**Hand-over note: heavy six-axis arm**

I visited a line builder who supplies car-body plants with welding and handling cells. They want a floor-mounted six-axis arm for 165 kg to build into those cells, 300 a year. The arms they buy now eat their margin, so our works cost must stay under €28,000 without the cabinet.

What the cells ask for:
- 165 kg, with its centre 300 mm beyond the tool flange, swung through two shifts a day
- at least 2,300 mm level reach from the base axis to the wrist centre
- the full circle round the base, with no dead sector
- at least 80°/s at base, shoulder and elbow, and 110°/s at the wrist joints
- repeat positions within ±0.3 mm
- with the wrist straight, the tool end goes 900 mm deep through a 350 × 280 mm body opening
- neighbours stand close: with the arm upright, everything below the elbow turns within 700 mm of the base axis
- 1,300 kg at most
- end stops at base, shoulder and elbow that hold a runaway at full load and speed
- with the drives off, one person at the base can free one joint at a time
- weld dust, spatter, 5 to 45 °C, and no grease on the car bodies
- eight signal cores for the user, brought out at the elbow

What it must fit:
- their floor plates: four M20 bolts on 602 × 504 mm, and two 20 mm dowels 504 mm apart, 34 mm inside the rear bolts
- tools to ISO 9409-1-125-6-M10
- their cabinet, with 400 V drives and two size 24 B connectors, one for power and one for signals

On our side: we are a casting and machining shop. We can't grind or lap gear flanks, and we have no welders to spare.

## Design

**What 165 kg does to the joints**

The payload weighs 1,619 N. With the lower arm leaning 75° forward and the forearm level, its centre is 995 + 1,275 + 245 + 300 = 2,815 mm ahead of the shoulder (J2), which gives 4,560 N m. At the elbow (J3) the lever is 1,820 mm and the moment 2,950 N m. At J4 and J5 it is 545 mm and 882 N m. The arm's own weight adds an estimated 4,500 N m at J2 and 1,235 N m at J3.

The lengths follow from the reach. J2 stands 300 mm ahead of the base axis and 645 mm up. The lower arm is 1,030 mm long and the forearm 1,275 mm, with its axis 205 mm above J3. At 75° of lean this reaches 300 + 995 + 1,291 = 2,586 mm.

**Springs carry half of the shoulder's load**

J2 has to hold about 9,050 N m, nearly twice what a 4,900 N m reducer is rated for. A counterweight 500 mm behind J2 would need about 990 kg to take off 4,700 N m (4,700 / (9.81 × 0.5 × sin 75°)), and that breaks the mass limit. Three nested coil springs do the same work in a can of about 500 mm. They pull a lug 240 mm behind J2 with an estimated 19.8 kN at 75°, on a lever of 237 mm, which gives 4,700 N m. J2 keeps about 4,350 N m there. Its worst place is near half of that lean, where the springs pull less: an estimated 4,750 N m.

A can hinged at its front end would reach about 800 mm behind the base axis. The trunnions therefore sit near its middle, and the tail turns within about 600 mm. The wire is preset, shot-peened SiCr, because it works at up to an estimated 760 MPa.

**Wrist motors over the elbow**

Motors at the wrist would be the simplest drive. But a 209 mm motor in line with the J5 reducer makes the wrist more than 400 mm wide, too much for the opening. Three motors of 10.7 kg out there would also put 400 N m on J3, which has none to spare.

The three motors therefore stand over the elbow, and three concentric shafts run down the forearm: a 55 mm tube, a 35 mm tube and a 17 mm bar, with 2.5 mm clear between them. The forearm is 142 mm across at its neck. The wrist is a slim body with a fork that tilts round it. J5 is driven through one mitre pair. J6 is driven through a mitre pair, three spur gears under the fork's side cover and a second mitre pair. The J5 reducer's main bearings take the tilting moment, and a ball bearing steadies the other cheek.

**Drives**

All reducers and servo motors are bought. The large motors give 35 N m and the small ones 11.9 N m. At 80% efficiency:
- **J1:** 35 × 127.2 × 0.8 = 3,560 N m; the reducer is rated 3,136.
- **J2:** 5,400 N m; reducer 4,900.
- **J3:** 5,180 N m; reducer 3,724.
- **J4 and J5:** 11.9 × 39 × 75 / 29 × 0.8 = 960 N m each, set by the motor.
- **J6:** 800 N m; reducer 500.

J3 is the tight one. The level forearm with its load asks for 2,950 + 1,235, about 4,180 N m. The motor holds that, but it is above the reducer's life rating. The next reducer up weighs 13 kg more, and its 370 mm flange, against 282 mm, asks for a larger elbow. Both load J2, which has 150 N m left, and both add to a cost that has to stay under €28,000. For now I keep the smaller one and make the forearm and fork of aluminium.

The forearm hangs on one cheek, so J1's starts and stops bend the elbow sideways. A 14 mm web and a 12 mm end wall close a box there.

**A full circle with a hard stop**

A fixed lug 16 mm wide and a striker nose 24 mm wide would take about 8° out of the circle. The lug is therefore a slide with 50 mm of travel, and J1 turns 180° each way with 1° to spare. At the end the slide meets a mild-steel sleeve, which folds up. With the slide's friction I estimate 53 kN over 62 mm, or 3.3 kJ, and the motor's brake takes the rest of the loaded arm's 4 kJ. At a lever of about 0.29 m that is 15.4 kN m, just under five times the reducer's rating.

J2 and J3 stop on polyurethane buffers of 50 × 16 mm. These hold the resting arm and a slow overrun.

**Gears that stay as cut**

We can't grind flanks, so each tooth is thinned to leave room for what hardening moves. The spur gears and the mitre pairs all sit ahead of a reducer, which divides their play. At J1, 0.26 mm at a radius of 125 mm, divided by 35.6, is 0.15 mm at full reach. The mitre teeth are straight, so our own mills can cut them. All gears are case-hardened 16MnCr5, with their seats ground afterwards.

**Castings, turned parts and sheet**

Welded links would need labour that we don't have, and 300 a year won't pay for dies. Eleven pieces are sand castings with 4 mm of stock on the machined faces. The base, turntable, lower arm, wrist body, balancer housing, its cap and its outer bracket are ductile iron. The forearm, fork and two small housings are A356. Seats that must line up are cut in one clamping where the shape allows it: both reducer seats of the lower arm, and both J5 seats of the fork.

Pins, cartridges and spacers are turned steel, the bushes bronze, and the covers of the base laser-cut sheet.

**Leads**

One loom rises through the hollow J1 reducer inside a sealed tube. Its 180° of twist is spread over 0.51 m, or about 350° a metre. The loom loops over J2 in a conduit, runs inside the hollow lower arm and loops again to the elbow. No wires go further, so the wrist can turn freely. Six sealed buttons on the base each free one brake, from a supply that is live only with the cabinet's key.

**Building and service**

1. The J1 reducer goes on the base, and the turntable goes on top.
2. The balancer is closed in a press and hung on its two pins.
3. The lower arm goes in leaning forward, with the J2 and J3 reducers already on it, and is swung up. The J2 case is then bolted from the motor side.
4. A jack in place of the balancer's rear lid pushes the rod out while its eye is pinned.
5. The forearm follows with its shafts, then its four motors, the wrist and the loom.

Gauge pins in reamed holes set each axis to zero. A spent stop sleeve unscrews from its post.

**Check against the brief**

- **Load, 300 mm beyond the flange:** J2 isn't shown to hold it: an estimated 4,750 of 4,900 N m leaves 3%, inertia not counted, so the arm has to be weighed, the springs' pull measured and the inertia worked out. J3 misses it as a steady hold, 4,180 against 3,724 N m. Over a swing of 60° each way the mean is an estimated 3,610 N m before inertia, so the duty cycle has to be tested. J3 needs J2's 4,900 N m reducer, which still allows 93°/s; its extra 13 kg take about 80 of J2's 150 N m (13 × 9.81 × 1.03 × sin 37°), and whether the rest carries the larger elbow has to be worked out. J4 and J5 aren't sure to hold it either: the payload's 882 N m and an estimated 40 N m for the fork with the J6 reducer and the flange, against 960 N m. Gears of 74 and 30 teeth would give 915 N m and miss it by under 1%, so these have 75 and 29. The 960 N m are only 4% above the load, so the lift has to be tested, at 45 °C too.
- **Two shifts a day:** life not shown. J3's reducer is rated for 6,000 h, or 375 days of 16 hours. The life of reducers, gears and springs has to be worked out from the cells' cycle.
- **Reach:** met, 2,586 mm against 2,300.
- **Full circle:** met, ±180°.
- **Speed:** met without load, 100, 90 and 95°/s at the main joints (80 asked) and 130, 130 and 200°/s at the wrist (110 asked). J3's motor then runs at 2,930 of its 3,000 rpm. To lift the full load at 80°/s, J2 needs about 8.3 kW (4,750 N m × 1.4 rad/s / 0.8) and J3 about 7.3 kW, more than their motors' steady 5.5 kW. Whether short lifts at that speed are within the motors' torque curves and heating has to be worked out, then tested; if not, they need larger motors.
- **Repeatability:** to be tested.
- **Body opening:** met. The tool end is 291 × 244 mm at most over 1,120 mm, against 350 × 280 mm over 900 mm.
- **Turning room below the elbow, arm upright:** met, about 610 of 700 mm, set by the lower arm.
- **Mass:** met by estimate, 1,150 of 1,300 kg; to be weighed.
- **End stops:** missed. With the brake open, J1's 4,000 J / 53 kN takes about 76 mm of folding, not 62. It needs a longer sleeve in a wider post, and a longer striker nose that doesn't slip off the slide on the way. That nose lengthens the lever, and the moment is already just under five times the reducer's rating, so the sleeve's load and length have to be worked out together with it, and then crash-tested. J2 and J3 miss the target at full speed and rely on the controller's limits. They need folding sleeves too, sized from the energy of each runaway, which may cost some travel.
- **Freeing a joint:** missed. There is one button for each joint, but the arm has to be propped first, even when it is empty, since a freed joint can sink under its load or the arm's own weight, which alone puts an estimated 1,235 N m on J3. Except at J1, which doesn't sink and is pushed by hand, the buttons should open the brakes only in short pulses, so that a joint sinks in small steps, or J2 rises in them where its springs outpull an empty arm; the timer for this has to be worked out on the brake board, and the pulse length tested.
- **Dust, spatter, 5 to 45 °C and grease:** lip seals and sleeved power leads; the encoder cables, the user's cable and the lower arm's earth lead run bare over their last stretch, and need sleeves too. To be tested. The loom's twist is close to the 360° a metre that its leads bear, so a sample has to be twisted to the end of its life.
- **User's cores, floor plate, tool flange, cabinet:** met, with eight cores to a socket on the elbow; holes for M20 bolts on 602 × 504 mm and 20 mm dowel holes 504 mm apart, 34 mm inside the rear ones; six M10 threads on a 125 mm circle; and two size 24 B sockets, with 400 V motors.
- **Cost:** not costed; the bought parts and our own hours have to be added up against the €28,000. Sand castings, unground gears, bought reducers and springs in place of a larger J2 drive serve it.

The turntable's shoulder drum is thick low down and may shrink there, so the first castings should be checked. Some of its edges need a file before painting.

**Open points**

The model doesn't have these yet:
- **Holding up release:** the stops of all three main joints, the pulsed brakes, the missing cable sleeves and J3's reducer.

design.py (build123d, millimetres) builds the pieces and their assembly, and ends with product, the parts list, where each made piece names the folder of its shop programs. Its other words: bodies: what moves as one, the first standing still; joins: how the copies of a body hold; joints: a tree, each at 0 in the pose drawn; stops: copies that meet at the end of a range; loops: pins that close a linkage; couples: gears, screws, belts and cables; followers: pushed along until they touch; springs: their two ends; order: each copy with the way it comes from, and how far; show: about six seconds of the product at work; stands: false if it is held, hung or bolted down; mounted: what a wall, door or bench holds; pushed: stays until it is moved on; yearly: how many are made in a year; spec: the ratings, loads, sizes and flows of such a product; drives: what moves each axis; tools: tool points with their payload; harnesses: wires and cables with their ends, holds and runs, cut to length. Part 1 of 5:

FILE: design.py
"""Six-axis industrial arm for 165 kg: x forward, y to the robot's left, z up, J1 through the origin."""
import math
from collections import namedtuple
from functools import cache

from build123d import *

# ---------------------------------------------------------------- terms in which the sizes are given
WAYS = {"+X": (1, 0, 0), "-X": (-1, 0, 0), "+Y": (0, 1, 0), "-Y": (0, -1, 0), "+Z": (0, 0, 1), "-Z": (0, 0, -1)}
SIDES = ("left", "+Y", 1), ("right", "-Y", -1)
Metric = namedtuple("Metric", "pitch core clear head sink key")
METRIC = {3: Metric(0.5, 2.5, 3.4, 5.5, 6.5, 2.5), 4: Metric(0.7, 3.3, 4.5, 7, 8, 3), 5: Metric(0.8, 4.2, 5.5, 8.5, 9.5, 4),
          6: Metric(1, 5, 6.6, 10, 11, 5), 8: Metric(1.25, 6.8, 9, 13, 15, 6), 10: Metric(1.5, 8.5, 11, 16, 18, 8),
          12: Metric(1.75, 10.2, 13.5, 18, 20, 10), 16: Metric(2, 14, 17.5, 24, 26, 14)}
Holes = namedtuple("Holes", "spots out d depth tap pitch thread sink above fit", defaults=(0, 0, 0, 0, 0, False))
Seat = namedtuple("Seat", "at out r high cored boss", defaults=(0, 0))  # a round cut: its floor, and the cored radius or the spigot left in it
Pad = namedtuple("Pad", "at out length width high cutter cored", defaults=(False,))  # a flat cut, with the cutter's radius in its corners; a cored one has stock on its walls only
Pocket = namedtuple("Pocket", "at out path high")  # an outline, sunk to its floor
Slot = namedtuple("Slot", "at out d high along")  # takes a dowel between its flanks, and is free toward the pilot or dowel that locates the piece
BackFace = namedtuple("BackFace", "at out r first last")  # an arc under a flange, which a disc cutter reaches from the rim down to r
Turned = namedtuple("Turned", "outside inside", defaults=((),))  # (radius, z) from end to end
Bend = namedtuple("Bend", "start middle end r")  # a corner of an outline; r is negative where it turns clockwise
Bolts = namedtuple("Bolts", "size r angles")
Gear = namedtuple("Gear", "module teeth start end")
Bevel = namedtuple("Bevel", "teeth front back")
Splines = namedtuple("Splines", "d start end play", defaults=(0,))  # by the diameter of the hub's roots; the play comes off the shaft's teeth
Keyway = namedtuple("Keyway", "width to start end")
Motor = namedtuple("Motor", "square corner flange spigot bolts shaft reach key tap flat stator brake encoder cap core journal seal")
Reducer = namedtuple("Reducer", "flange thick body front pilot back bore carrier face hollow race case_bolts carrier_bolts seal")
Insert = namedtuple("Insert", "name pins volts amps mm2")  # of a socket; mm2 is the thickest wire that its contacts take


def spaced(count, first=0.0, step=None):
    return [first + k * (step or 360 / count) for k in range(count)]


def polar(r, angle, centre=(0, 0)):
    return centre[0] + r * math.cos(math.radians(angle)), centre[1] + r * math.sin(math.radians(angle))


def circle_of(bolts, centre=(0, 0)):
    return [polar(bolts.r, angle, centre) for angle in bolts.angles]


def grid(first, second):
    return [(a, b) for a in first for b in second]


def both(size, centre=0):
    return centre - size, centre + size


def on(axis, level, spots):
    """Points of a face across that axis: (y, z) on X, (x, z) on Y, (x, y) on Z."""
    return [{"X": (level, a, b), "Y": (a, level, b), "Z": (a, b, level)}[axis[-1]] for a, b in spots]


def tapped(out, level, spots, size, thread, through=0):
    m = METRIC[size]
    return Holes(on(out, level, spots), out, m.core, through or thread + math.ceil(3 * m.pitch), size, m.pitch, thread)


def cleared(out, level, spots, size, depth, above=0):
    """Clearance holes under a head's seat, counterbored over the height above it."""
    m = METRIC[size]
    return Holes(on(out, level, spots), out, m.clear, depth, sink=m.sink if above else 0, above=above)


def drilled(out, level, spots, d, depth):
    return Holes(on(out, level, spots), out, d, depth)


def reamed(out, level, spots, d, depth):
    return Holes(on(out, level, spots), out, d, depth, fit=True)


def radial(holes, axis, level, r, angle, centre=(0, 0)):
    """A table's hole, drilled toward an axis from that radius and angle."""
    return holes._replace(spots=on(axis, level, [polar(r, angle, centre)]), out=on(axis, 0, [polar(1, angle)])[0])


def seat(out, level, centre, *sizes, **more):
    return Seat(on(out, level, [centre])[0], out, *sizes, **more)


def pad(out, level, centre, *sizes, **more):
    return Pad(on(out, level, [centre])[0], out, *sizes, **more)


def slotted(out, floor, spot, toward, d, high):
    return Slot(on(out, floor, [spot])[0], out, d, high, on(out, 0, [(toward[0] - spot[0], toward[1] - spot[1])])[0])


def steps(start, *lengths):
    """A stepped line from (diameter, the z where it ends)."""
    ends = [start, *(z for _, z in lengths)]
    return [(d / 2, z) for (d, _), a, b in zip(lengths, ends, ends[1:]) for z in (a, b)]


def mirrored(half):
    """A plan that is symmetric about its first axis."""
    return [*half, *[(a, -b, *r) for a, b, *r in half[::-1]]]


def rounded(corners):
    """An outline through (a, b) or (a, b, fillet radius)."""
    path = []
    for before, (a, b, *r), after in zip([corners[-1], *corners], corners, [*corners[1:], corners[0]]):
        come, go = (math.degrees(math.atan2(q[1] - p[1], q[0] - p[0])) for p, q in ((before, (a, b)), ((a, b), after)))
        turn = (go - come + 180) % 360 - 180
        r = math.copysign(r[0], turn) if r else 0
        centre = polar(r, come + 90, polar(-r * math.tan(math.radians(turn / 2)), come, (a, b)))
        path.append(Bend(*(polar(r, come - 90 + turn * f, centre) for f in (0, 0.5, 1)), r))
    return path


def belt(circles):
    """An outline laid anticlockwise round (a, b, radius); a negative radius is a hollow."""
    def heading(p, q):
        return math.degrees(math.atan2(q[1] - p[1], q[0] - p[0]) - math.asin((q[2] - p[2]) / math.dist(p[:2], q[:2])))
    path = []
    for before, (a, b, r), after in zip([circles[-1], *circles], circles, [*circles[1:], circles[0]]):
        come, go = heading(before, (a, b, r)), heading((a, b, r), after)
        turn = (go - come) % 360 - (360 if r < 0 else 0)
        path.append(Bend(*(polar(r, come - 90 + turn * f, (a, b)) for f in (0, 0.5, 1)), r))
    return path


def box(a0, a1, b0, b1, r=0):
    return rounded([(a0, b0, r), (a1, b0, r), (a1, b1, r), (a0, b1, r)])


def sector(r0, r1, first, last, centre=(0, 0)):
    middle = (first + last) / 2
    return [Bend(*(polar(r1, a, centre) for a in (first, middle, last)), r1), Bend(*(polar(r0, a, centre) for a in (last, middle, first)), -r0)]


def arc_slot(r, first, last, half):
    outer, inner = sector(*both(half, r), first, last)
    ends = [Bend(*(polar(half, angle + turn + k, polar(r, angle)) for k in (0, 90, 180)), half) for angle, turn in ((last, 0), (first, 180))]
    return [outer, ends[0], inner, ends[1]]


def bevel_blank(bevel):
    """Front face, tip cone and back cone of a mitre gear whose apex is the origin."""
    r, tip = BEVEL_MODULE * bevel.teeth / 2, BEVEL_TIP / math.sqrt(2)
    return [(bevel.front * (r + tip) / (r - tip), bevel.front), (r + tip, r - tip), (2 * r - bevel.back, bevel.back)]


def thinning(module, teeth):
    return round(BACKLASH + QUENCH * module * teeth, 2)


def over_splines(d):
    return d - 0.2


def over_pressed_splines(d):
    """Their tips are pressed into the roots of the hub, and centre it."""
    return d - PLAY + PRESS


def within_splines(d):
    return d - 2


def under_splines(d):
    return over_splines(d) - 4.5 * SPLINE_MODULES[d]


def spline_teeth(d):
    return round(over_splines(d) / SPLINE_MODULES[d]) - 2


def spline_shift(d):
    return (over_splines(d) / SPLINE_MODULES[d] - spline_teeth(d) - 2) / 2


def run_out(splines, to):
    """The neck in which the hob runs out: its diameter, start and end."""
    return under_splines(splines.d) - 0.1, *sorted((to, min((splines.start, splines.end), key=lambda z: abs(z - to))))


def buffer_hole(centre, r, angle, y, side):
    """The tapped hole of a stop buffer, in a face that lies along a radius of the joint."""
    way = polar(side, angle + 90)
    return tapped("+Y", y, [polar(r, angle, centre)], BUFFER_STUD, 14)._replace(out=(way[0], 0, way[1]))


# ---------------------------------------------------------------- axes
SHOULDER = (300, 645)  # J2, ahead of J1 and above the floor
ARM_LENGTH = 1030
ELBOW_RISE = 205
FOREARM_LENGTH = 1275
HAND_LENGTH = 245

# ---------------------------------------------------------------- general sizes
STOCK = 4  # on machined faces of castings
CHAMFER = 0.5
LEAD_IN = 1
PLAY = 0.06  # off the diameter of pilots and running shafts
PRESS, PIN_PRESS, BUSH_PRESS = 0.04, 0.05, 0.1  # on the diameter of hubs and small pins, of large pins, and of bronze bushes
TIGHT, SLIP = 0.012, 0.02  # on the diameter of pressed and of sliding seats for bearings and gears
DOWEL_FLOAT = 1  # each way along its slot
EDGE_BREAK = 0.3  # on open cut edges and the mouths of holes, which are drawn square
FACE_MILL, END_MILL, DISC_CUTTER = 63, 20, (63, 10)
# The flanks are not ground, so each tooth is thinned by this much, and by this share of its pitch diameter for what the quench moves:
# a mesh has 0.26 of play at J1, 0.18 to 0.2 in the elbow and 0.14 to 0.16 in the wrist, each under 0.5 minutes of arc at its axis
BACKLASH, QUENCH = 0.05, 0.0005
SPLINE_MODULES, SPLINE_ANGLE, SPLINE_PLAY = {15: 0.7, 20: 0.8, 30: 0.8, 50: 1}, 25, 0.02  # involute, cut with gear hobs in place of those of DIN 5480
SHIMS, SHIM = {15: 21, 20: 28, 40: 50}, 1  # DIN 988, picked at assembly for each bevel's mesh and the long shafts' end play
ARM_GAUGE, WRIST_GAUGE = reamed("+Z", 0, [], 8, 8), reamed("+Z", 0, [], 4, 6)  # each axis is zeroed by gauge pins in a pair of these, one in each link
KEY_WIDTH, KEY_LENGTH, KEY_SEAT, KEY_WAY = 5, 16, 3, 2.3  # DIN 6885 A
CORD, GROOVE_WIDTH, GROOVE_DEPTH = 3, 4, 2.4  # O-rings
BUFFER_D, BUFFER_HIGH, BUFFER_STUD = 50, 16, 8  # the loaded arm rests on one with 10 MPa
BEARINGS = {"6002": (15, 32, 9), "6202": (15, 35, 11), "6902": (15, 28, 7), "6006": (30, 55, 13), "6010": (50, 80, 16), "61908": (40, 62, 12),
            "61817": (85, 110, 13), "61826": (130, 165, 18)}
WASHERS = {8: (28, 3), 12: (44, 4), 16: (56, 5)}  # ISO 7094
PLUGS = {8: (12, 3, 7), 12: (17, 5, 12)}  # head, its height, thread
SUNK_PLUG = 8
NIPPLES = {6: (5.5, 7, 4, 13), 8: (8, 14, 12, 25)}  # DIN 71412: thread, across flats, height of the hexagon and of the whole

# ---------------------------------------------------------------- motors and reducers: z = 0 is the mounting face, +z the output
LARGE = Motor(square=176, corner=20, flange=20, spigot=114.3, bolts=Bolts(12, 100, spaced(4, 45)), shaft=35, reach=79, key=10, tap=12,
              flat=112, stator=150, brake=203, encoder=251, cap=108, core=100, journal=40, seal=125)
SMALL = Motor(square=120, corner=14, flange=12, spigot=80, bolts=Bolts(8, 67.5, spaced(4, 45)), shaft=22, reach=50, key=6, tap=8,
              flat=72, stator=120, brake=166, encoder=209, cap=102, core=60, journal=30, seal=85)
MOTOR_SHOULDER, MOTOR_SPIGOT, MOTOR_KEY, MOTOR_RACE = 5, 4, 3, 15
POWER_SOCKET, ENCODER_SOCKET = 48, 42  # how far they stand out
REDUCERS = {
    1: Reducer(flange=220, thick=50, body=197, front=105, pilot=194, back=25, bore=186, carrier=180, face=115, hollow=68, race=24,
               case_bolts=Bolts(12, 208, spaced(16, 11.25)), carrier_bolts=Bolts(16, 160, [42, 57, *spaced(3, 132, 15), *spaced(8, 207, 14)]), seal=280),
    2: Reducer(flange=185, thick=36, body=180, front=38, pilot=164, back=67, bore=152, carrier=145, face=46, hollow=28, race=20,
               case_bolts=Bolts(12, 175, spaced(24, 7.5)), carrier_bolts=Bolts(16, 112, spaced(18)), seal=270),
    3: Reducer(flange=141, thick=76, body=136, front=78, pilot=115, back=55, bore=101, carrier=96, face=86, hollow=28, race=14,
               case_bolts=Bolts(12, 127, spaced(16, 11.25)), carrier_bolts=Bolts(16, 70, spaced(12)), seal=175),
    4: Reducer(flange=120, thick=20, body=103, front=70, pilot=99, back=20, bore=92, carrier=86, face=74, hollow=30, race=12,
               case_bolts=Bolts(8, 111, spaced(16, 11.25)), carrier_bolts=Bolts(8, 76, [-65, *spaced(4, -16.5, 11), 65, *spaced(6, 125, 22)]), seal=120),
    5: Reducer(flange=120, thick=12, body=102, front=72, pilot=100, back=6, bore=95, carrier=90, face=79, hollow=16, race=12,
               case_bolts=Bolts(8, 111, spaced(16, 11.25)), carrier_bolts=Bolts(8, 80, [*spaced(5, 70, 15), *spaced(5, -70, -15)]), seal=120),
    6: Reducer(flange=86, thick=20, body=83, front=56, pilot=71, back=4, bore=66, carrier=62, face=60, hollow=13, race=8,
               case_bolts=Bolts(6, 78, [*spaced(6, 35, 22), *spaced(6, -35, -22)]), carrier_bolts=Bolts(10, 51, spaced(6, 15)), seal=70)}
R1, R2, R3, R4, R5, R6 = REDUCERS.values()
THROUGH_BOLTED = {2: 96, 3: 116}  # carriers that are screwed on from behind, with the length clamped
OUTPUT_SEAL, LIP, COLLAR = 7, 0.5, (20, 34)
INPUTS = {1: Turned(steps(10, (2 * R1.hollow, 118), (172 - PLAY, 130)), steps(10, (108, 130))),
          2: Turned(steps(-87, (2 * R2.hollow, 40)), steps(-87, (LARGE.shaft, -11), (0, 40))),
          3: Turned(steps(-74, (2 * R3.hollow, 75)), steps(-74, (LARGE.shaft, 2), (0, 75))),
          4: Turned(steps(-47, (2 * R4.hollow, R4.face - 1)), steps(-47, (50, -36), (within_splines(50), -8), (50, -4), (40, R4.face - 1))),
          5: Turned(steps(5, (2 * R5.hollow, 87), (20 - TIGHT, 96), (over_splines(20), 117.5))),
          6: Turned(steps(-17, (2 * R6.hollow, 45)), steps(-17, (15, 7), (within_splines(15), 27), (METRIC[6].clear, 45)))}
INPUT_KEYWAYS = {2: Keyway(LARGE.key, 20.8, -87, -11), 3: Keyway(LARGE.key, 20.8, -74, 2)}
INPUT_HUBS, J5_INPUT_SPLINES = {4: Splines(50, -36, -8), 6: Splines(15, 7, 27)}, Splines(20, 96, 117.5, SPLINE_PLAY)
CARRIER_DOWELS = {4: [polar(R4.carrier_bolts.r, 90)], 6: [polar(R6.carrier_bolts.r, 45)]}
J4_INPUT_SEAL = (2 * R4.hollow, 72, OUTPUT_SEAL)  # the J4 reducer keeps its own grease: it is sealed at both ends, and has a fill and a drain plug
J4_PLUGS = {name: radial(tapped("+Z", 0, [], SUNK_PLUG, 10, through=34), "Z", 12, R4.flange, angle) for name, angle in (("fill", 22.5), ("drain", -67.5))}
CENTRE_BOLTS = Bolts(8, 77.5, spaced(8))
INPUT_THREADS = {1: tapped("+Z", 130, circle_of(CENTRE_BOLTS), 8, 13), 5: tapped("+Z", 117.5, [(0, 0)], 8, 20)}

# ---------------------------------------------------------------- cable clamp and gland: foot on z = 0
LOOM_D, LOOM_FOOT = 26, 6  # both grip the whole loom, or by its grooves the conduit round its upper part
CLAMP_HIGH, CLAMP_WIDTH, CLAMP_WALL, CLAMP_SCREWS = 36, 26, 5, grid([0], both(30))  # the loom runs along x
GLAND_HOLE, GLAND_DEEP, GLAND_SCREWS = 60, 22, grid([0], both(44))


def holder_screws(screws, spot, angle):
    return [polar(b, angle + 90, polar(a, angle, spot)) for a, b in screws]


# ---------------------------------------------------------------- base
BASE_UNDER, BASE_DECK, BASE_TOP, BASE_STEP, TAIL_TOP = 10, 174, 178, 165, 207
BASE_FRONT, BASE_SIDE, TAIL_END, TAIL_FRONT, TAIL_SIDE = 318, 278, -426, -287, 203
BASE_PLAN = rounded(mirrored([(BASE_FRONT, 150, 20), (285, 200, 20), (200, 215, 12), (165, BASE_SIDE, 10), (-165, BASE_SIDE, 10),
                              (-195, 215, 12), (-215, 150, 15), (-330, 150, 6)]))
ROOM_BACK = -198
BASE_ROOM = rounded(mirrored([(250, 180, 20), (188, 198, 20), (154, 260, 15), (-154, 260, 15), (-178, 208, 20), (ROOM_BACK, 140, 20)]))
NOSE_ROOM, NOSE_CEILING = box(226, 302, -134, 134, 15), 146
NOSE_CORNERS = rounded(mirrored([(300, 146, 15), (274, 185, 15), (222, 192, 15)]))
TAIL_PLAN = rounded(mirrored([(TAIL_FRONT, 172, 8), (-340, TAIL_SIDE, 8), (TAIL_END - STOCK, TAIL_SIDE, 6)]))
TAIL_ROOM = rounded(mirrored([(-220, 130, 12), (-305, 130, 12), (-345, 183, 12), (-408, 183, 12)]))
TAIL_ROOM_Z, TAIL_MOUTH = (26, 158), box(-172, 172, 34, 186, 14)
WELL_FLOOR, BASE_CEILING, WELL_RING = (130, 148), 158, 224
FOOT_X, FOOT_Y, FOOT_HIGH = (166, 326), (140, 280), 26
FLOOR_BOLTS, FLOOR_DOWELS = grid(both(301), both(252)), grid([-267], both(252))
FOOT_BOSSES, FOOT_BOSS = [*grid(both(220), both(250)), *grid(both(258), both(218))], (13, 44)
LIFT_PADS = [(147, 288), (-147, 288), (-388, 213)]  # x, and y of the face
LIFT_PAD, LIFT_HOLES = (32, 35, 148), (75, 132)
# J1's stop: a striker in the turntable's rim takes a slide along the post, and at 181 degrees each way the slide meets a sleeve of mild steel.
# The sleeve folds up under 46 kN, and is then replaced. With the slide's friction that is 53 kN over 62 mm, within five times the reducer's rating;
# with the motor's brake it takes the 4 kJ of the loaded arm at full reach and full speed.
POST_X, POST_FOOT, SLIDE_TOP, GAUGE_Z = (285, 319), (275, 179), 308, 294
POST_SIDE, POST_TOP, POST_WALL, POST_FLOOR, POST_GAUGE_Z = 155, 284, 301.2, 252, 239
POST = box(*both(POST_SIDE), BASE_STEP, POST_TOP, 1)
POST_SCREWS, POST_DOWELS = (grid([290], both(y)) for y in (84, 45))
SLIDE_X, SLIDE_TRAVEL, SLIDE_NECK, SLIDE_HEAD, J1_OVERRUN = (283, 301), 25, 14, 8, 1
SLIDE_HALF = [(45, 197, 3), (45, 244, 3), (SLIDE_NECK, 244, 11), (SLIDE_NECK, SLIDE_TOP, 1)]
SLIDE = rounded([*SLIDE_HALF, *[(-y, *rest) for y, *rest in SLIDE_HALF[::-1]]])
SLOT_Z, SLOT_WIDTH, SLOT_STEP = 212, 20, 314
SLIDE_PINS, PIN_SHOULDER = grid(both(30), [SLOT_Z]), SLIDE_X[1] - SLOT_STEP - 0.2
SLIDE_PIN = Turned(steps(PIN_SHOULDER - 4.5, (28, PIN_SHOULDER), (SLOT_WIDTH - 0.2, 0), (18 + PIN_PRESS, 17)))
SLEEVE_AT, SLEEVE_LENGTH, SLEEVE_STUD, SLEEVE_RELIEF = (299, 270), 93, 12, (9.4, -3, 0)
SLEEVE = Turned(steps(-16, (SLEEVE_STUD, 0), (25, SLEEVE_LENGTH)), steps(-16, (0, 3), (21, SLEEVE_LENGTH)))
POST_ROOM = SLIDE_NECK + SLIDE_TRAVEL + SLEEVE_LENGTH
POST_CUTS = {
    "way for the pins' heads": pad("+X", SLOT_STEP, (0, SLOT_Z), 2 * POST_ROOM, 30, POST_X[1] - SLOT_STEP, END_MILL),
    "slot": pad("+X", POST_WALL - 1, (0, SLOT_Z), 2 * POST_ROOM - 8, SLOT_WIDTH, SLOT_STEP - POST_WALL + 1, 16),
    **{name: pad("-X", floor, (0, POST_FOOT[1] + 65), 2 * half, 130, floor - top, END_MILL)
       for name, top, floor, half in (("way for the dogs", POST_FOOT[0], POST_X[0], POST_SIDE + 25), ("way for the slide", POST_X[0], POST_WALL, POST_ROOM))},
    "room for the sleeves": pad("+Z", POST_FLOOR, (sum(POST_X) / 2 + 8, 0), 64, 2 * POST_ROOM, POST_TOP - POST_FLOOR, END_MILL),
    "gauge hole": reamed("+X", POST_X[1], [(0, POST_GAUGE_Z)], ARM_GAUGE.d, ARM_GAUGE.depth),
    "screws": cleared("-Z", BASE_STEP, POST_SCREWS, 12, POST_FOOT[1] - BASE_STEP + 1),
    "dowels": reamed("-Z", BASE_STEP, POST_DOWELS, 16, POST_FOOT[1] - BASE_STEP + 1),
    **{f"sleeve thread {side}": tapped(out, sign * POST_SIDE, [SLEEVE_AT], SLEEVE_STUD, POST_SIDE - POST_ROOM + 4) for side, out, sign in SIDES}}
SLIDE_CUTS = {
    "foot": pad("+X", SLIDE_X[1], (0, POST_FLOOR + 0.5 - 40), 140, 80, POST_X[1] - SLIDE_X[1], END_MILL),
    "pin holes": reamed("+X", SLIDE_X[1], SLIDE_PINS, 18, SLIDE_X[1] - SLIDE_X[0] + 1),
    **{f"head {side}": pad("+Z", POST_TOP, (sum(POST_X) / 2, sign * (SLIDE_HEAD + 15)), 84, 30, SLIDE_TOP - POST_TOP, END_MILL) for side, _, sign in SIDES}}
TUBE_BOLTS = Bolts(6, 62, spaced(6))
TUBE_SEAT = 142
TUBE_BORE, TUBE_LENGTH, LINER_ENDS = 88, 236, (-18, 242)  # the liner keeps the loom off the tube and the cast hole under it
CABLE_TUBE = Turned(steps(0, (144 - PLAY, 8), (100, TUBE_LENGTH)), steps(0, (TUBE_BORE, TUBE_LENGTH)))
TUBE_LINER = Turned(steps(LINER_ENDS[0], (TUBE_BORE - 1, TUBE_LENGTH - 30), (TUBE_BORE + BUSH_PRESS, TUBE_LENGTH), (98, LINER_ENDS[1])),
                    [(42, LINER_ENDS[0]), *steps(LINER_ENDS[0] + 12, (76, LINER_ENDS[1] - 12)), (42, LINER_ENDS[1])])
TUBE_SCREWS = cleared("+Z", 8, circle_of(TUBE_BOLTS), 6, 10)
FIXTURE_HOLES = tapped("+Z", WELL_FLOOR[1], [polar(150, angle) for angle in spaced(6, 30)], 8, 10, through=20)  # plugged once the casting is machined
J1_DRAIN = (0, 146)
PANEL_SHEET, PANEL = 3, box(-200, 200, 14, 203, 6)
PANEL_SCREWS = [*grid(both(188), (24, 100, 175)), *grid(both(65), (22, 195))]
BULKHEAD_FACE, BASE_GLAND, GROMMET_AT, GROMMET_HOLE = -222, ((72, 88), 0), (-98, 112), 30
GROMMET = Turned(steps(-3, (GROMMET_HOLE + 6, 0), (GROMMET_HOLE + 0.5, 25)), steps(-3, (GROMMET_HOLE - 6, 25)))
PAN_SHEET, PAN_SCREWS = 2, [*grid(both(100), both(269)), *grid((-208, 309), both(100))]  # the J1 loop of the loom lies on this sheet
PAN = rounded(mirrored([(316, 137, 4), (247, 137, 2), (247, 174, 20), (186, 194, 20), (160, 240, 20), (160, 276, 8),
                        (-160, 276, 8), (-160, 238, 20), (-175, 206, 20), (-195, 137, 2), (-216, 137, 4)]))
HAND_HOLE, HAND_PAD, HAND_FACE = box(*both(95), 30, 120, 15), box(*both(121), 15, 135, 10), 280  # in the left wall: the way to the loop
HAND_COVER, HAND_SCREWS = box(*both(118), 18, 132, 8), grid(both(108), spaced(3, 38, 37))
EARTH_SCREWS, EARTH_WASHER, EARTH_LUG = grid((8, 28), [60]), 0.7, 1  # one lug under each
HOOD_X, HOOD_SCREWS = (-424, -296), grid((-395, -322), both(118))
HOOD_SECTION = rounded([(-135, -STOCK), (135, -STOCK), (135, 12, 4), (74, 76, 8), (-74, 76, 8), (-135, 12, 4)])
HOOD_ROOM = rounded([(-98, -10), (98, -10), (98, 40, 6), (70, 70, 6), (-70, 70, 6), (-98, 40, 6)])
HOOD_WALL, HOOD_FRONT, HOOD_LUG, SENSOR_Z, SENSOR_TIP, SENSOR_LENGTH = 6, 10, 10, 51, -277, 45
HATCH = box(-404, -326, -90, 40, 12)  # under the hood: the way to the cell and the encoders' plugs
BOX_FACE, BOX_SCREWS, BOX_WAY = -280, grid(both(72), [134]), (0, 137)
BRAKE_BOARD, BRAKE_BOARD_AT, BRAKE_BOARD_HOLES = (96, 52), (-62, 64), grid(both(43), both(21))  # on the bulkhead
TAIL_HOLES, HOOD_PLUG = grid([-352], both(178)), (-335, 0)
BASE_CUTS = {
    **{f"foot {k + 1}": pad("-Z", 0, spot, 300, 170, STOCK, FACE_MILL) for k, spot in enumerate(grid(both(sum(FOOT_X) / 2), both(sum(FOOT_Y) / 2)))},
    "reducer face": seat("+Z", BASE_TOP, (0, 0), WELL_RING + 6, STOCK, R1.pilot - STOCK),
    "reducer pilot": seat("+Z", BASE_TOP - R1.back - 1, (0, 0), R1.pilot, R1.back + 1, R1.pilot - STOCK),
    "cable tube seat": seat("+Z", TUBE_SEAT, (0, 0), 72, WELL_FLOOR[1] - TUBE_SEAT, 48),
    "post face": pad("+Z", BASE_STEP, (POST_FOOT[0] + 52, 0), 120, 2 * POST_SIDE + 20, STOCK, FACE_MILL),
    "hood face": pad("+Z", TAIL_TOP, (sum(HOOD_X) / 2, 0), 150, 420, STOCK, FACE_MILL),
    "reducer screws": tapped("+Z", BASE_TOP, circle_of(R1.case_bolts), 12, 28),
    "cable tube screws": tapped("+Z", TUBE_SEAT, circle_of(TUBE_BOLTS), 6, 14),
    "post screws": tapped("+Z", BASE_STEP, POST_SCREWS, 12, 24),
    "post dowels": reamed("+Z", BASE_STEP, POST_DOWELS, 16, 28),
    "tail holes": tapped("+Z", TAIL_TOP - 2, TAIL_HOLES, 10, 14),
    "pan screws": tapped("-Z", BASE_UNDER, PAN_SCREWS, 6, 13),
    "J1 drain": tapped("+Y", BASE_SIDE, [J1_DRAIN], 12, 16, through=94),
    "hood screws": tapped("+Z", TAIL_TOP, HOOD_SCREWS, 8, 14),
    "floor bolts": Holes(on("Z", FOOT_HIGH - 2, FLOOR_BOLTS), "+Z", 22, FOOT_HIGH + 4, sink=38, above=3),
    "floor dowels": reamed("+Z", FOOT_HIGH, FLOOR_DOWELS, 20, FOOT_HIGH + 5),
    "panel face": pad("-X", TAIL_END, (0, 110), 550, 220, STOCK, FACE_MILL),
    "panel screws": tapped("-X", TAIL_END, PANEL_SCREWS, 6, 12),
    "bulkhead screws": tapped("-X", BULKHEAD_FACE, [*holder_screws(GLAND_SCREWS, *BASE_GLAND), *EARTH_SCREWS], 6, 13),
    "brake board screws": tapped("-X", BULKHEAD_FACE, holder_screws(BRAKE_BOARD_HOLES, BRAKE_BOARD_AT, 0), 3, 9),
    "brake box face": pad("-Y", BOX_FACE, (0, 103), 190, 120, STOCK, END_MILL),
    "brake box screws": tapped("-Y", BOX_FACE, BOX_SCREWS, 6, 13),
    "brake wire way": pad("-Y", BOX_FACE + 22, BOX_WAY, 40, 18, 22, 12),
    "hand cover face": pad("+Y", HAND_FACE, (0, 75), 256, 140, STOCK, END_MILL),
    "hand cover screws": tapped("+Y", HAND_FACE, HAND_SCREWS, 6, 12),
    **{f"lifting pad {k + 1} {side}": pad(out, sign * y, (x, sum(LIFT_PAD[1:]) / 2), 46, 135, STOCK, END_MILL)
       for k, (x, y) in enumerate(LIFT_PADS) for side, out, sign in SIDES},
    **{f"lifting screws {k + 1} {side}": tapped(out, sign * y, grid([x], LIFT_HOLES), 12, 18)
       for k, (x, y) in enumerate(LIFT_PADS) for side, out, sign in SIDES}}

# ---------------------------------------------------------------- sockets and boards in the base
SOCKETS, SOCKET_BODY, SOCKET_FLANGE, SOCKET_DEEP = grid((48, 122), [108]), (35, 108), (43, 140), 22  # power and signal; housing size 24 B
SOCKET_SCREWS = grid(both(16), both(65))
SOCKET_HOLES = [(a + x, b + y) for a, b in SOCKETS for x, y in SOCKET_SCREWS]
ROUND_SOCKET_AT, ROUND_SOCKET = (-152, 90), Turned(steps(-16, (20, 0), (30, 16)), steps(-16, (0, 6), (20, 16)))
BOARD, STANDOFF, STANDOFF_D = 1.6, 8, 4.2
BOARD_SPACER = Turned(steps(0, (7, STANDOFF)), steps(0, (3.4, STANDOFF)))
BATTERY_BOARD, BATTERY_BOARD_AT, BATTERY_BOARD_HOLES = (130, 110), (-65, 100), grid(both(60), both(50))
PANEL_WINDOWS = [box(*both(SOCKET_BODY[0] / 2, a), *both(SOCKET_BODY[1] / 2, b), 4) for a, b in SOCKETS]
PANEL_HOLES = {METRIC[6].clear: PANEL_SCREWS, METRIC[4].clear: SOCKET_HOLES, 20.5: [ROUND_SOCKET_AT],
               STANDOFF_D: [(a + BATTERY_BOARD_AT[0], b + BATTERY_BOARD_AT[1]) for a, b in BATTERY_BOARD_HOLES]}
BUTTONS, BUTTON_FACE, BUTTON_WALL = dict(zip(range(1, 7), grid(spaced(6, 45, -18), [137]))), -345, 4.5
BUTTON_THREADS, BUTTON_PITCH, BUTTON_LENGTH, BUTTON_NUT = {12: (1, 2, 3), 10: (4, 5, 6)}, 0.75, 16, 2  # with the axes that they free
BOX_WIDTH, BOX_WALL, BOX_EAR = 124, 5, box(-80, 80, 118, 150, 5)
BOX_SECTION = rounded([(BOX_FACE + STOCK, 55), (BOX_FACE + STOCK, 151), (BUTTON_FACE, 151, 3), (BUTTON_FACE, 122, 3), (-288, 55, 3)])
BOX_ROOM = rounded([(-270, 62), (-270, 146), (BUTTON_FACE + BUTTON_WALL, 146, 2), (BUTTON_FACE + BUTTON_WALL, 124, 2), (-287, 62, 2)])
BOX_CUTS = {
    "joint face": pad("+Y", BOX_FACE, (0, 103), 300, 120, STOCK, FACE_MILL),
    "ear screws": cleared("-Y", BOX_FACE - 6, BOX_SCREWS, 6, 8, 2),
    **{f"buttons M{size}": drilled("-Y", BUTTON_FACE, [BUTTONS[n] for n in axes], size + 0.2, 7) for size, axes in BUTTON_THREADS.items()}}
CELL_AT = (-46, 39)
CELL_PEGS = {2.6: [(CELL_AT[0] + x, CELL_AT[1] + y) for x, y in ((2.75, 6), (49.25, -6))]}
ENCODER_HEADERS, SENSOR_HEADER, LINK_HEADER = dict(zip(range(1, 7), grid((-14, 14, 42), (22, 2)))), (30, 38), (24, -36)

# ---------------------------------------------------------------- turntable
TABLE_UNDER, TABLE_PLATE, DECK_UNDER, TABLE_TOP, TABLE_R, TABLE_DRUM = 285, 303, 355, 373, 280, 225
J1_MOTOR_AT, J1_MOTOR_Z = polar(160, 97), 450
DECK_EDGE = -337
DECK = rounded([(-230, DECK_EDGE - STOCK, 5), (163, DECK_EDGE - STOCK, 5), (372, -105, 20), (372, 85, 20), (125, 186, 20), (-100, 0, 20), (-230, -60, 20)])
DECK_RIBS, RIB = (-220, -107, -22, 100), 14
RIB_RELIEF = [(268, TABLE_PLATE - 2), (283, 313), (420, 350), (420, TABLE_PLATE - 2)]  # clears the stop post
TABLE_HOLE = polar(255, 124)
NOTCH_R, NOTCH_SIDE, NOTCH_TOP = 236, 60, TABLE_PLATE + 2  # the walls of a notch in the rim take the striker's blow
NOSE_R, J1_STRIKER_THICK = (266, 300), TABLE_PLATE - TABLE_UNDER  # the striker's nose points along its own +x
NOSE_HALF = [SLIDE_TRAVEL - SLIDE_HEAD - r * math.tan(math.radians(J1_OVERRUN)) for r in NOSE_R]  # a flank lies flat on the slide as that meets its sleeve
J1_STRIKER = rounded(mirrored([(NOSE_R[1], NOSE_HALF[1], 2), (NOSE_R[0], NOSE_HALF[0], 11), (NOSE_R[0], NOTCH_SIDE - PLAY, 2), (NOTCH_R, NOTCH_SIDE - PLAY, 11)]))
J1_STRIKER_SCREWS = both(44)
GUSSET = rounded([(200, 300), (262, 300), (282, 313), (362, 348), (362, 360), (200, 360)])
GUSSET_Y = (-51, 31)
DRUM_R, DRUM_Y, DRUM_RECESS = 213, (-95, 78), 194
J2_CASE_Y, J2_MOTOR_Y = -72, 20
DRUM_HOLES = Bolts(10, 202, spaced(24))  # take the blocks that limit J2
PEDESTAL, PEDESTAL_Y = rounded([(88, 365), (368, 365), (380, 386, 6), (462, 520), (88, 630)]), (-88, 70)
PEDESTAL_POCKETS = [rounded([(260, 379, 5), (355, 379, 5), (404, 455, 4), (335, 430, 150), (274, 432, 5)]),
                    rounded([(102, 379, 5), (223, 379, 5), (205, 452, 5), (140, 495, 150), (102, 555, 4)])]
POCKET_DEPTH = 68
STOP_R, STOP_Y, J2_STOPS = 240, (-90, -37), (-40, 158)
J2_GAUGE = (-66, 52.5)  # y and angle
FRONT_STOP = rounded([(370, 380), (503, 442, 4), polar(286, J2_STOPS[0], SHOULDER), polar(205, J2_STOPS[0], SHOULDER), (415, 465)])
PIVOT, BALANCER_Y, PIVOT_BOSS, PIVOT_CORE = (-290, 645), -190, 55, 15
WALL_Y, WALL_BOSS_Y = (-37, -8), (-43, 8)
WALL = belt([(-270, 300, 0), (100, 300, 0), (165, 794, 0), (-8, 750, 0), (*PIVOT, PIVOT_BOSS - 2), (-270, 430, 0)])
WALL_WINDOW = rounded([(-80, TABLE_TOP), (88, TABLE_TOP), (88, 572, 20), (-80, 572, 60)])
UPSTAND, UPSTAND_Y = rounded([(-215, 360), (150, 360), (150, 432, 12), (-215, 432, 12)]), -305
BRACKET_BOLTS, BRACKET_DOWELS = grid(spaced(5, -180, 74), [404]), grid((-143, 79), [404])
GEAR_ROOM, PINION_ROOM, GEAR_ROOM_TOP = 134, 45, 334
TOWER_ROOM, TABLE_POCKET, GREASE_POCKET = (70, 345, 418), sector(187, 211, 135, 420), sector(102, 168, -42, 30)
J1_BEARING_Z, TUBE_SEAL, TUBE_SEAL_Z = 334, (100, 120, 12), 354
DOGS, DOG = grid(both(262), [0]), Turned(steps(0, (26, 61)), steps(0, (18, 11), (11, 61)))
TABLE_PLUG, DRUM_PLUGS = (-95, -75), [polar(135, angle, SHOULDER) for angle in (-50, 25)]
WALL_CLAMP, DRUM_CLAMP = ((0, 650), 90), (polar(230, 158, SHOULDER), 25)
J1_STRIKER_CUTS = {"dog screw": tapped("+Z", J1_STRIKER_THICK, DOGS[1:], 10, 21),
                   "screws": cleared("+X", NOSE_R[0], grid(J1_STRIKER_SCREWS, [J1_STRIKER_THICK / 2]), 8, NOSE_R[0] - NOTCH_R + 1)}
TUBE_WAY = 55
TURNTABLE_CUTS = {
    "underside": seat("-Z", TABLE_UNDER, (0, 0), TABLE_R + 6, STOCK, GEAR_ROOM),
    "striker notch": pad("-Z", NOTCH_TOP, (-NOTCH_R - 35, 0), 70, 2 * NOTCH_SIDE, NOTCH_TOP - TABLE_UNDER, END_MILL, cored=True),
    "striker screws": tapped("-X", -NOTCH_R, grid(J1_STRIKER_SCREWS, [TABLE_UNDER + J1_STRIKER_THICK / 2]), 8, 18),
    "carrier seat": seat("-Z", BASE_TOP + R1.face, (0, 0), R1.carrier, BASE_TOP + R1.face - TABLE_UNDER, GEAR_ROOM),
    "bearing seat": seat("-Z", J1_BEARING_Z + 18, (0, 0), 82.5 + SLIP, 18, 82.5 - STOCK),
    "bearing relief": seat("-Z", TUBE_SEAL_Z, (0, 0), 77, 6, TUBE_WAY - STOCK),
    "seal seat": seat("-Z", TUBE_SEAL_Z + TUBE_SEAL[2], (0, 0), TUBE_SEAL[1] / 2, TUBE_SEAL[2], TUBE_WAY - STOCK),
    "cable tube bore": seat("-Z", TABLE_TOP + 1, (0, 0), TUBE_WAY, TABLE_TOP + 1 - TUBE_SEAL_Z - TUBE_SEAL[2], TUBE_WAY - STOCK),
    "dog screw": tapped("-Z", TABLE_UNDER, DOGS[1:], 10, 21),
    "J1 gauge hole": radial(ARM_GAUGE, "Z", GAUGE_Z, TABLE_R, 0),
    "J2 gauge hole": radial(ARM_GAUGE, "Y", J2_GAUGE[0], DRUM_R, J2_GAUGE[1], SHOULDER),
    "spare dog hole": tapped("+Z", TABLE_PLATE, [TABLE_HOLE], 10, 21),
    "J1 motor face": seat("+Z", J1_MOTOR_Z, J1_MOTOR_AT, 116, STOCK, PINION_ROOM),
    "J1 motor pilot": seat("+Z", J1_MOTOR_Z - 6, J1_MOTOR_AT, LARGE.spigot / 2, 6, PINION_ROOM),
    "J1 motor screws": tapped("+Z", J1_MOTOR_Z, circle_of(LARGE.bolts, J1_MOTOR_AT), 12, 24),
    "carrier screws": cleared("+Z", TABLE_TOP - 18, circle_of(R1.carrier_bolts), 16, 66, 100),
    "J1 grease plug": tapped("+Z", TABLE_TOP, [TABLE_PLUG], 12, 16, through=42)._replace(sink=22, above=2),
    "drum face": seat("-Y", DRUM_Y[0], SHOULDER, DRUM_R + 2, STOCK, R2.flange - STOCK),
    "J2 case face": seat("-Y", J2_CASE_Y, SHOULDER, R2.flange + 1, J2_CASE_Y - DRUM_Y[0], R2.pilot - STOCK),
    "J2 case pilot": seat("-Y", J2_CASE_Y + R2.back + 1, SHOULDER, R2.pilot, R2.back + 1, R2.pilot - STOCK),
    "J2 input bore": seat("-Y", J2_MOTOR_Y - 5, SHOULDER, PINION_ROOM + STOCK, J2_MOTOR_Y - 5, PINION_ROOM),
    "bracket face": pad("+Z", DECK_UNDER - 1, (-33, DECK_EDGE - 11), 430, 22, 78, END_MILL),
    "pivot inner face": seat("-Y", WALL_BOSS_Y[0], PIVOT, 42, STOCK, PIVOT_CORE),
    "pivot bore": reamed("-Y", WALL_BOSS_Y[0], [PIVOT], 40, 60),
    "limit block holes": tapped("-Y", DRUM_Y[0], circle_of(DRUM_HOLES, SHOULDER), 10, 16),
    "bracket screws": cleared("-Y", DECK_EDGE, BRACKET_BOLTS, 16, 38),
    "bracket dowels": reamed("-Y", DECK_EDGE, BRACKET_DOWELS, 16, 22),
    "upstand back": pad("+Z", TABLE_TOP + 10, (-33, UPSTAND_Y + 11), 420, 22, 50, END_MILL),
    "drum rim": seat("+Y", DRUM_Y[1], SHOULDER, DRUM_R + 2, STOCK, DRUM_RECESS),
    "J2 motor face": seat("+Y", J2_MOTOR_Y, SHOULDER, DRUM_RECESS - 7, STOCK, PINION_ROOM),
    "J2 motor pilot": seat("+Y", J2_MOTOR_Y - 6, SHOULDER, LARGE.spigot / 2, 6, PINION_ROOM),
    "pivot head seat": seat("+Y", WALL_BOSS_Y[1] - 4, PIVOT, 25, 4, PIVOT_CORE),
    "J2 case screws": cleared("+Y", J2_MOTOR_Y, circle_of(R2.case_bolts, SHOULDER), 12, 94),
    "J2 motor screws": tapped("+Y", J2_MOTOR_Y, [*circle_of(LARGE.bolts, SHOULDER), *DRUM_PLUGS], 12, 24),
    "drum clamp screws": tapped("+Y", DRUM_Y[1], holder_screws(CLAMP_SCREWS, *DRUM_CLAMP), 6, 13),
    "wall clamp screws": tapped("+Y", WALL_Y[1], holder_screws(CLAMP_SCREWS, *WALL_CLAMP), 6, 13),
    "front buffer": buffer_hole(SHOULDER, STOP_R, J2_STOPS[0], sum(STOP_Y) / 2, 1),
    "rear buffer": buffer_hole(SHOULDER, STOP_R, J2_STOPS[1], sum(STOP_Y) / 2, -1)}

# ---------------------------------------------------------------- J1 gears
CENTRE_GEAR_Z = 304
CENTRE_GEAR = Turned(steps(0, (255, 25), (138, 30), (130 + TIGHT, 48)), steps(0, (172, 4), (108, 48)))
CENTRE_TEETH, CENTRE_SCREWS = Gear(2.5, 100, 0, 25), cleared("+Z", 16, circle_of(CENTRE_BOLTS), 8, 14, 10)
CENTRE_TOOLING = drilled("+Z", CENTRE_TEETH.end, grid(both(102), [0]), 8, CENTRE_TEETH.end + 2)
J1_PINION = Turned(steps(0, (55, 115), (75, 142)), steps(0, (35, 124), (46, 142)))
J1_TEETH, J1_KEYWAY = Gear(2.5, 28, 115, 142), Keyway(LARGE.key, 20.8, 0, 124)

# ---------------------------------------------------------------- balancer bracket
BRACKET_Y = (DECK_EDGE, -362, -388)  # joint face, foot of the bevel, outer face
BRACKET_RIM = rounded([(-230, 356, 4), (163, 356, 4), (163, 495, 85), (-258, 740, 75), (-432, 596, 65)])
BRACKET_CROWN = rounded([(-180, 372, 70), (100, 372, 4), (100, 468, 45), (-285, 692, 45), (-388, 606, 38)])
BRACKET_POCKET = rounded([(-205, 452, 14), (65, 452, 10), (-215, 612, 14), (-305, 562, 14)])
BRACKET_CUTS = {
    "joint face": pad("+Y", DECK_EDGE, (-122, 539), 720, 390, STOCK, FACE_MILL),
    "pivot bore": reamed("+Y", DECK_EDGE, [PIVOT], 40, 60),
    "screws": tapped("+Y", DECK_EDGE, BRACKET_BOLTS, 16, 27),
    "dowel": reamed("+Y", DECK_EDGE, BRACKET_DOWELS[:1], 16, 22),
    "dowel slot": slotted("+Y", DECK_EDGE - 22, *BRACKET_DOWELS[::-1], 16, 22),
    "pivot head seat": seat("-Y", BRACKET_Y[2] + 4, PIVOT, 25, 4)}

# ---------------------------------------------------------------- balancer: origin on its pivot, rod along +x
CRANK = 240
CAN_X, CAN_R, CAN_FLAT, CAN_BORE, CAN_FLOOR = (-220, 255), 137, 52, 124, -205
CAN_CORNER = 36
CAN_SECTION = belt([circle for s in (1, -1) for circle in ((0, 0, CAN_R), (s * CAN_FLAT, s * (CAN_R - CAN_CORNER), CAN_CORNER), (-s * CAN_FLAT, s * (CAN_R - CAN_CORNER), CAN_CORNER))])
CAN_ROUND, CAN_MOUTH = 34, 50
CAP_SCREWS, CAP_EAR, CAP_FRONT = [*grid(both(114), both(78)), *grid(both(58), both(122))], 17, 282
TRUNNION_Y, TRUNNION_R = 144.8, 40

# A nipple on top of each trunnion feeds a groove round its pin, through a hole in the bush; an O-ring round the bush's flange keeps dirt out
GREASE_WAY_Y, TRUNNION_RING, ROD_WIPER = TRUNNION_Y - 8, (60, 2.5), (50, 60, 7)
LID_BOLTS, CAN_PLUG, CAN_PLUG_X = Bolts(6, 57.5, spaced(4, 45)), (0, 100), -225
CAN_CUTS = {
    "cap face": seat("+X", CAN_X[1], (0, 0), 162, STOCK, CAN_BORE - 3),
    "cap pilot": seat("+X", CAN_X[1] - 8, (0, 0), CAN_BORE + 1, 8, CAN_BORE - 3),
    "cap screws": tapped("+X", CAN_X[1], CAP_SCREWS, 10, 22),
    "lid face": seat("-X", CAN_X[0], (0, 0), 68, STOCK, CAN_MOUTH - STOCK),
    "lid pilot": seat("-X", CAN_FLOOR + 1, (0, 0), CAN_MOUTH, CAN_FLOOR + 1 - CAN_X[0], CAN_MOUTH - STOCK),
    "lid screws": tapped("-X", CAN_X[0], circle_of(LID_BOLTS), 6, 17),
    "grease plug": tapped("-X", CAN_PLUG_X, [CAN_PLUG], 12, 24)._replace(sink=40, above=STOCK),
    **{f"trunnion face {side}": seat(out, sign * TRUNNION_Y, (0, 0), TRUNNION_R + 3, STOCK) for side, out, sign in SIDES},
    **{f"trunnion bore {side}": reamed(out, sign * TRUNNION_Y, [(0, 0)], 48, 26) for side, out, sign in SIDES},
    "grease ways": tapped("+Z", TRUNNION_R, grid([0], both(GREASE_WAY_Y)), 6, 8, through=18)}
GUIDE_X, CAP_SPIGOT = 205, CAN_X[1] - 6
# Oil-tempered SiCr wire, preset and shot-peened. Together they give 8.8 kN with the arm upright and 19.8 kN at 75 degrees. With Wahl's factor each
# works between 340 and 760 MPa (785 at the buffer), and at 75 degrees stays 60 to 66 off solid, as EN 13906 asks of springs that cycle
SPRING_WIRE = dict(grade="oil-tempered SiCr 54SiCr6, 1550 MPa", shot_peened=True, preset=True)
SPRINGS = {
    "outer": dict(wire=20, outer=240, active_coils=6.25, free_length=630, hand="right", **SPRING_WIRE),
    "middle": dict(wire=16, outer=192, active_coils=8, free_length=640, hand="left", **SPRING_WIRE),
    "inner": dict(wire=13, outer=152, active_coils=10.25, free_length=635, hand="right", **SPRING_WIRE)}
SEAT_X, SPRING_LENGTH, SPRING_STEP, SPRING_PLAY = -192, 452, 6, 2  # each spring stands round a spigot of the seat and in a recess of the cap
SPRING_X = {name: SEAT_X + k * SPRING_STEP for k, name in enumerate(SPRINGS)}
RECESS_X = [CAP_SPIGOT, *(x + SPRING_LENGTH for x in SPRING_X.values())]
CAP_CUTS = {
    "spigot end": seat("-X", CAP_SPIGOT, (0, 0), 128, STOCK, boss=48),
    **{f"{name} spring recess": seat("-X", floor, (0, 0), (SPRINGS[name]["outer"] + SPRING_PLAY) / 2, floor - top, boss=48) for name, top, floor in zip(SPRINGS, RECESS_X, RECESS_X[1:])},
    "joint face and spigot": seat("-X", CAN_X[1], (0, 0), 162, 6, boss=CAN_BORE + 1 - 2 * PLAY),
    "guide face": seat("-X", GUIDE_X, (0, 0), 46, STOCK, 26),
    "guide bore": seat("-X", CAP_FRONT + 1, (0, 0), 30, CAP_FRONT + 1 - GUIDE_X, 26),
    "front face": seat("+X", CAP_FRONT, (0, 0), 94, STOCK, 26),
    "screws": cleared("+X", CAP_FRONT - 11, CAP_SCREWS, 10, 18, 12)}
EYE_X, EYE_WIDTH, EYE_NECK = SHOULDER[0] - CRANK - PIVOT[0], 46, 64
ROD_THREAD, ROD_PITCH, ROD_NUT_THREAD, ROD_NUT, SEAT_HUB = 30, 2, 32, 24, 27
ROD = Turned(steps(-214, (ROD_THREAD, SEAT_X + SEAT_HUB), (50 - PLAY, EYE_X - EYE_NECK), (ROD_THREAD, EYE_X - EYE_NECK + 30)))
ROD_RELIEF = (27, EYE_X - EYE_NECK, EYE_X - EYE_NECK + 3)
SPRING_SPIGOTS = [(size["outer"] - 2 * size["wire"] - SPRING_PLAY, end) for size, end in zip(SPRINGS.values(), (SPRING_STEP, 2 * SPRING_STEP, SEAT_HUB))]
SPRING_SEAT = Turned([(112, -10), *steps(-6, (SPRINGS["outer"]["outer"], 0), *SPRING_SPIGOTS)], steps(-10, (70, 8), (30.1, SEAT_HUB)))
GUIDE_LENGTH = CAP_FRONT - ROD_WIPER[2] - GUIDE_X
GUIDE_BUSH = Turned(steps(-5, (72, 0), (60 + BUSH_PRESS, GUIDE_LENGTH)), steps(-5, (50 + BUSH_PRESS, GUIDE_LENGTH)))  # the bores close in as the bushes are pressed
PIVOT_BUSH = Turned(steps(-2, (60, 0), (48 + BUSH_PRESS, 20)), steps(-2, (40.05 + BUSH_PRESS, 20)))
BUSH_GREASE_HOLE = drilled("+X", 24, [(0, TRUNNION_Y - GREASE_WAY_Y)], 4, 6)
PIN_D = 40 - 2 * TIGHT  # slips into the arm's lug, and runs in the bushes
PIVOT_PIN = Turned(steps(-6, (48, 0), (40 + PIN_PRESS, 46), (PIN_D, 68)))
PIN_GROOVE = (38, *both(1.5, TURNTABLE_CUTS["pivot head seat"].at[1] - BALANCER_Y - GREASE_WAY_Y))
BALANCER_LID = Turned(steps(-5, (2 * CAN_MOUTH - PLAY, 0), (130, 10)), steps(-5, (0, 3), (96, 10)))
LID_SCREWS = cleared("+Z", 4, circle_of(LID_BOLTS), 6, 6, 7)
EYE = belt([(0, 0, 45), (-EYE_NECK, 36, 0), (-EYE_NECK, -36, 0)])
EYE_FLAT = math.degrees(math.atan2(*EYE[0].end[::-1]))  # the way its upper flat faces
EYE_CUTS = {"bush bore": reamed("+Y", EYE_WIDTH / 2, [(0, 0)], 48, EYE_WIDTH + 1),
            "rod thread": Holes([(-EYE_NECK, 0, 0)], "-X", ROD_THREAD - ROD_PITCH, 37, ROD_THREAD, ROD_PITCH, 33.5),
            "grease way": tapped("+Y", 0, [polar(10, EYE_FLAT + 90, EYE[0].end)], 8, 10, through=26)._replace(out=on("Y", 0, [polar(1, EYE_FLAT)])[0])}

# ---------------------------------------------------------------- lower arm: origin on J2, upright
ARM_END, ARM_WALL, ARM_FLANGE, ARM_FLANGE_Y = 134, 14, 178, -160
ARM_FOOT_Y, ARM_HEAD_Y = -114, -240  # machined faces
ELBOW = (0, ARM_LENGTH)
ARM_SIDE = [(0, 0, ARM_END), (-390, 375, 600), (-390, 655, 600), (*ELBOW, ARM_END), (-355, 685, -300), (-355, 345, -300)]
ARM_OUTER = [(-215, -150), (-215, 300, 600), (-364, 810, 500), (-346, 1030, 900), (-324, 1180)]  # (y, z, radius) seen from behind
ARM_INNER = [(-242, 1180), (-242, 850, 80), (-190, 770, 200), (-54, 345, 120), (-116, 235, 60), (-116, -150)]
ARM_EDGE, ARM_BEVEL = 7, 30
DISH_R, DISH_BACK, DISH_NECK, DISH_DEPTH = 116, 40, (275, 745), (52, 22)
CORE_HOLES, CORE_HOLE_R = [(42, 120), (44, 890)], 38
ARM_ROOM = rounded([(-400, 70), (-163, 70), (-163, 150), (0, 150), (0, 1080), (-304, 1080), (-304, 850), (-400, 850)])
CORE_HOLE_FLOORS = (-160, -286)  # the upper one opens into the hollow, and carries its core
LUG_Y, LUG_SLOT = -273, 54
LUG = belt([(-CRANK, 0, 55), (-228, -66, 12), (-200, -82, 0), (-92, -150, 0), (-60, 0, 0), (-90, 156, 0)])
LUG_FACETS = [[(-97, -205, 152), (-215, -268, 80), (-168, LUG_Y, 48)], [(-168, LUG_Y, 48), (-180, LUG_Y, -45), (-127, -205, 40)],
              [(-180, LUG_Y, -45), (-235, -255, -75), (-92, -150, -150)]]
LUG_GAP = rounded([(-320, -170), (-125, -170), (-186, -40, 60), (-186, 170), (-320, 170)])
LUG_POCKET = rounded([(-200, -66), (-148, -66, 12), (-128, 74, 12), (-200, 62)])
LUG_POCKET_Y = (BALANCER_Y - 11, BALANCER_Y + 24)  # the eye's nipple swings in between these walls as the arm leans back
EYE_PIN_LENGTH, EYE_PIN_DOWEL = 155.2, (33, 0)  # its washer bears on the pin, and not on the lug; the dowel keeps it from turning
EYE_PIN = Turned(steps(-10, (90, 0), (PIN_D, EYE_PIN_LENGTH)))
EYE_PIN_CUTS = {"end screw": tapped("+Z", EYE_PIN_LENGTH, [(0, 0)], 16, 30), "dowel": reamed("+Z", 0, [EYE_PIN_DOWEL], 8, 7), "centre": drilled("-Z", -10, [(0, 0)], 5, 3)}
STRIKER_R = both(20, STOP_R)
STRIKER = sector(*STRIKER_R, 42, 92)  # meets the buffers at 78 and -62 degrees, before the springs are solid; a corner shows ahead of the arm
J3_STOP_R, J3_STOPS, J3_STOP_Y = 184, (-112, -87.5), -192  # the elbow's lug meets the buffers at -179 and 83 degrees
J3_BLOCK_R, J3_GAUGE = both(BUFFER_D / 2 + 1, J3_STOP_R), (-176, -101)  # y and angle
CABLE_PORTS, PORT_BOSS, ARM_EARTH = [((40, 385), -52), ((40, 590), -114)], 60, 48  # centre, and y of the face
ARM_CUTS = {
    "J2 face": seat("+Y", ARM_FOOT_Y, (0, 0), ARM_FLANGE + 2, STOCK, 90),
    "J2 carrier seat": seat("+Y", J2_CASE_Y - R2.face, (0, 0), R2.carrier, 4, 90),
    "J3 face": seat("+Y", ARM_HEAD_Y, ELBOW, ARM_END + 3, STOCK, 50),
    "J3 carrier seat": seat("+Y", ARM_HEAD_Y - 4, ELBOW, R3.carrier, 4, 50),
    "pin washer face": seat("+Y", ARM_FOOT_Y, (-CRANK, 0), 36, STOCK),
    **{f"cable port {k + 1}": seat("+Y", y, centre, PORT_BOSS + 2, STOCK, GLAND_HOLE / 2) for k, (centre, y) in enumerate(CABLE_PORTS)},
    "J2 carrier screws": tapped("+Y", J2_CASE_Y - R2.face, circle_of(R2.carrier_bolts), 16, 28),
    "J3 carrier screws": tapped("+Y", ARM_HEAD_Y - 4, circle_of(R3.carrier_bolts, ELBOW), 16, 28),
    **{f"gland screws {k + 1}": tapped("+Y", y, holder_screws(GLAND_SCREWS, centre, 0), 6, 13) for k, (centre, y) in enumerate(CABLE_PORTS)},
    "earth screw": tapped("+Y", CABLE_PORTS[0][1], [polar(ARM_EARTH, 0, CABLE_PORTS[0][0])], 6, 13),
    "pin head seat": seat("-Y", LUG_Y + 4, (-CRANK, 0), 46, 4),
    "pin bore": reamed("+Y", ARM_FOOT_Y, [(-CRANK, 0)], 40, 164),
    "pin dowel": reamed("-Y", LUG_Y + 4, [(EYE_PIN_DOWEL[0] - CRANK, 0)], 8, 19),
    "J2 gauge hole": radial(ARM_GAUGE._replace(depth=42), "Y", J2_GAUGE[0], STRIKER_R[1], J2_GAUGE[1]),
    "J3 gauge hole": radial(ARM_GAUGE._replace(depth=54), "Y", J3_GAUGE[0], J3_BLOCK_R[1], J3_GAUGE[1], ELBOW),
    "rear buffer": buffer_hole(ELBOW, J3_STOP_R, J3_STOPS[0], J3_STOP_Y, -1),
    "front buffer": buffer_hole(ELBOW, J3_STOP_R, J3_STOPS[1], J3_STOP_Y, 1)}

# ---------------------------------------------------------------- elbow and forearm: origin on J3
AXIS_4 = (0, ELBOW_RISE)
ELBOW_R, ELBOW_SIDE, ELBOW_BAY, ELBOW_TOP, ELBOW_FRONT = 155, 155, 128, 347, 305
PLATE_X, PLATE_THICK = 117, 16
J3_BOSS_Y, J3_CASE_Y, J3_SCREW_Y, J3_MOTOR_Y = -188, -158, -130, -79
ELBOW_OUTLINE = belt([(0, 0, ELBOW_R), (186, -147, 10), (ELBOW_FRONT, -43, 0), (ELBOW_FRONT, 320, 0), (146, ELBOW_TOP - 40, 40),
                      (PLATE_X - STOCK, ELBOW_TOP, 0), (PLATE_X - STOCK, 322, 0), (35, ELBOW_RISE, 0)])
ELBOW_SECTION = rounded([(-ELBOW_SIDE, -200), (ELBOW_SIDE, -200), (ELBOW_SIDE, ELBOW_RISE), (129, 360), (-129, 360), (-ELBOW_SIDE, ELBOW_RISE)])
ELBOW_FACET = [(283, ELBOW_SIDE, ELBOW_RISE), (245, ELBOW_SIDE, -75), (ELBOW_FRONT, 129, ELBOW_RISE)]
ELBOW_BORE, ELBOW_CORNERS, ELBOW_LIP = (0, 0, 141), [(178, -131, 10), (279, -32, 10), (279, 84, 10), (PLATE_X + 42, 84, 10)], (PLATE_X + 10, 72, 0)
ELBOW_ROOM = belt([ELBOW_BORE, *ELBOW_CORNERS, (PLATE_X + 26, 72, 0), ELBOW_LIP])
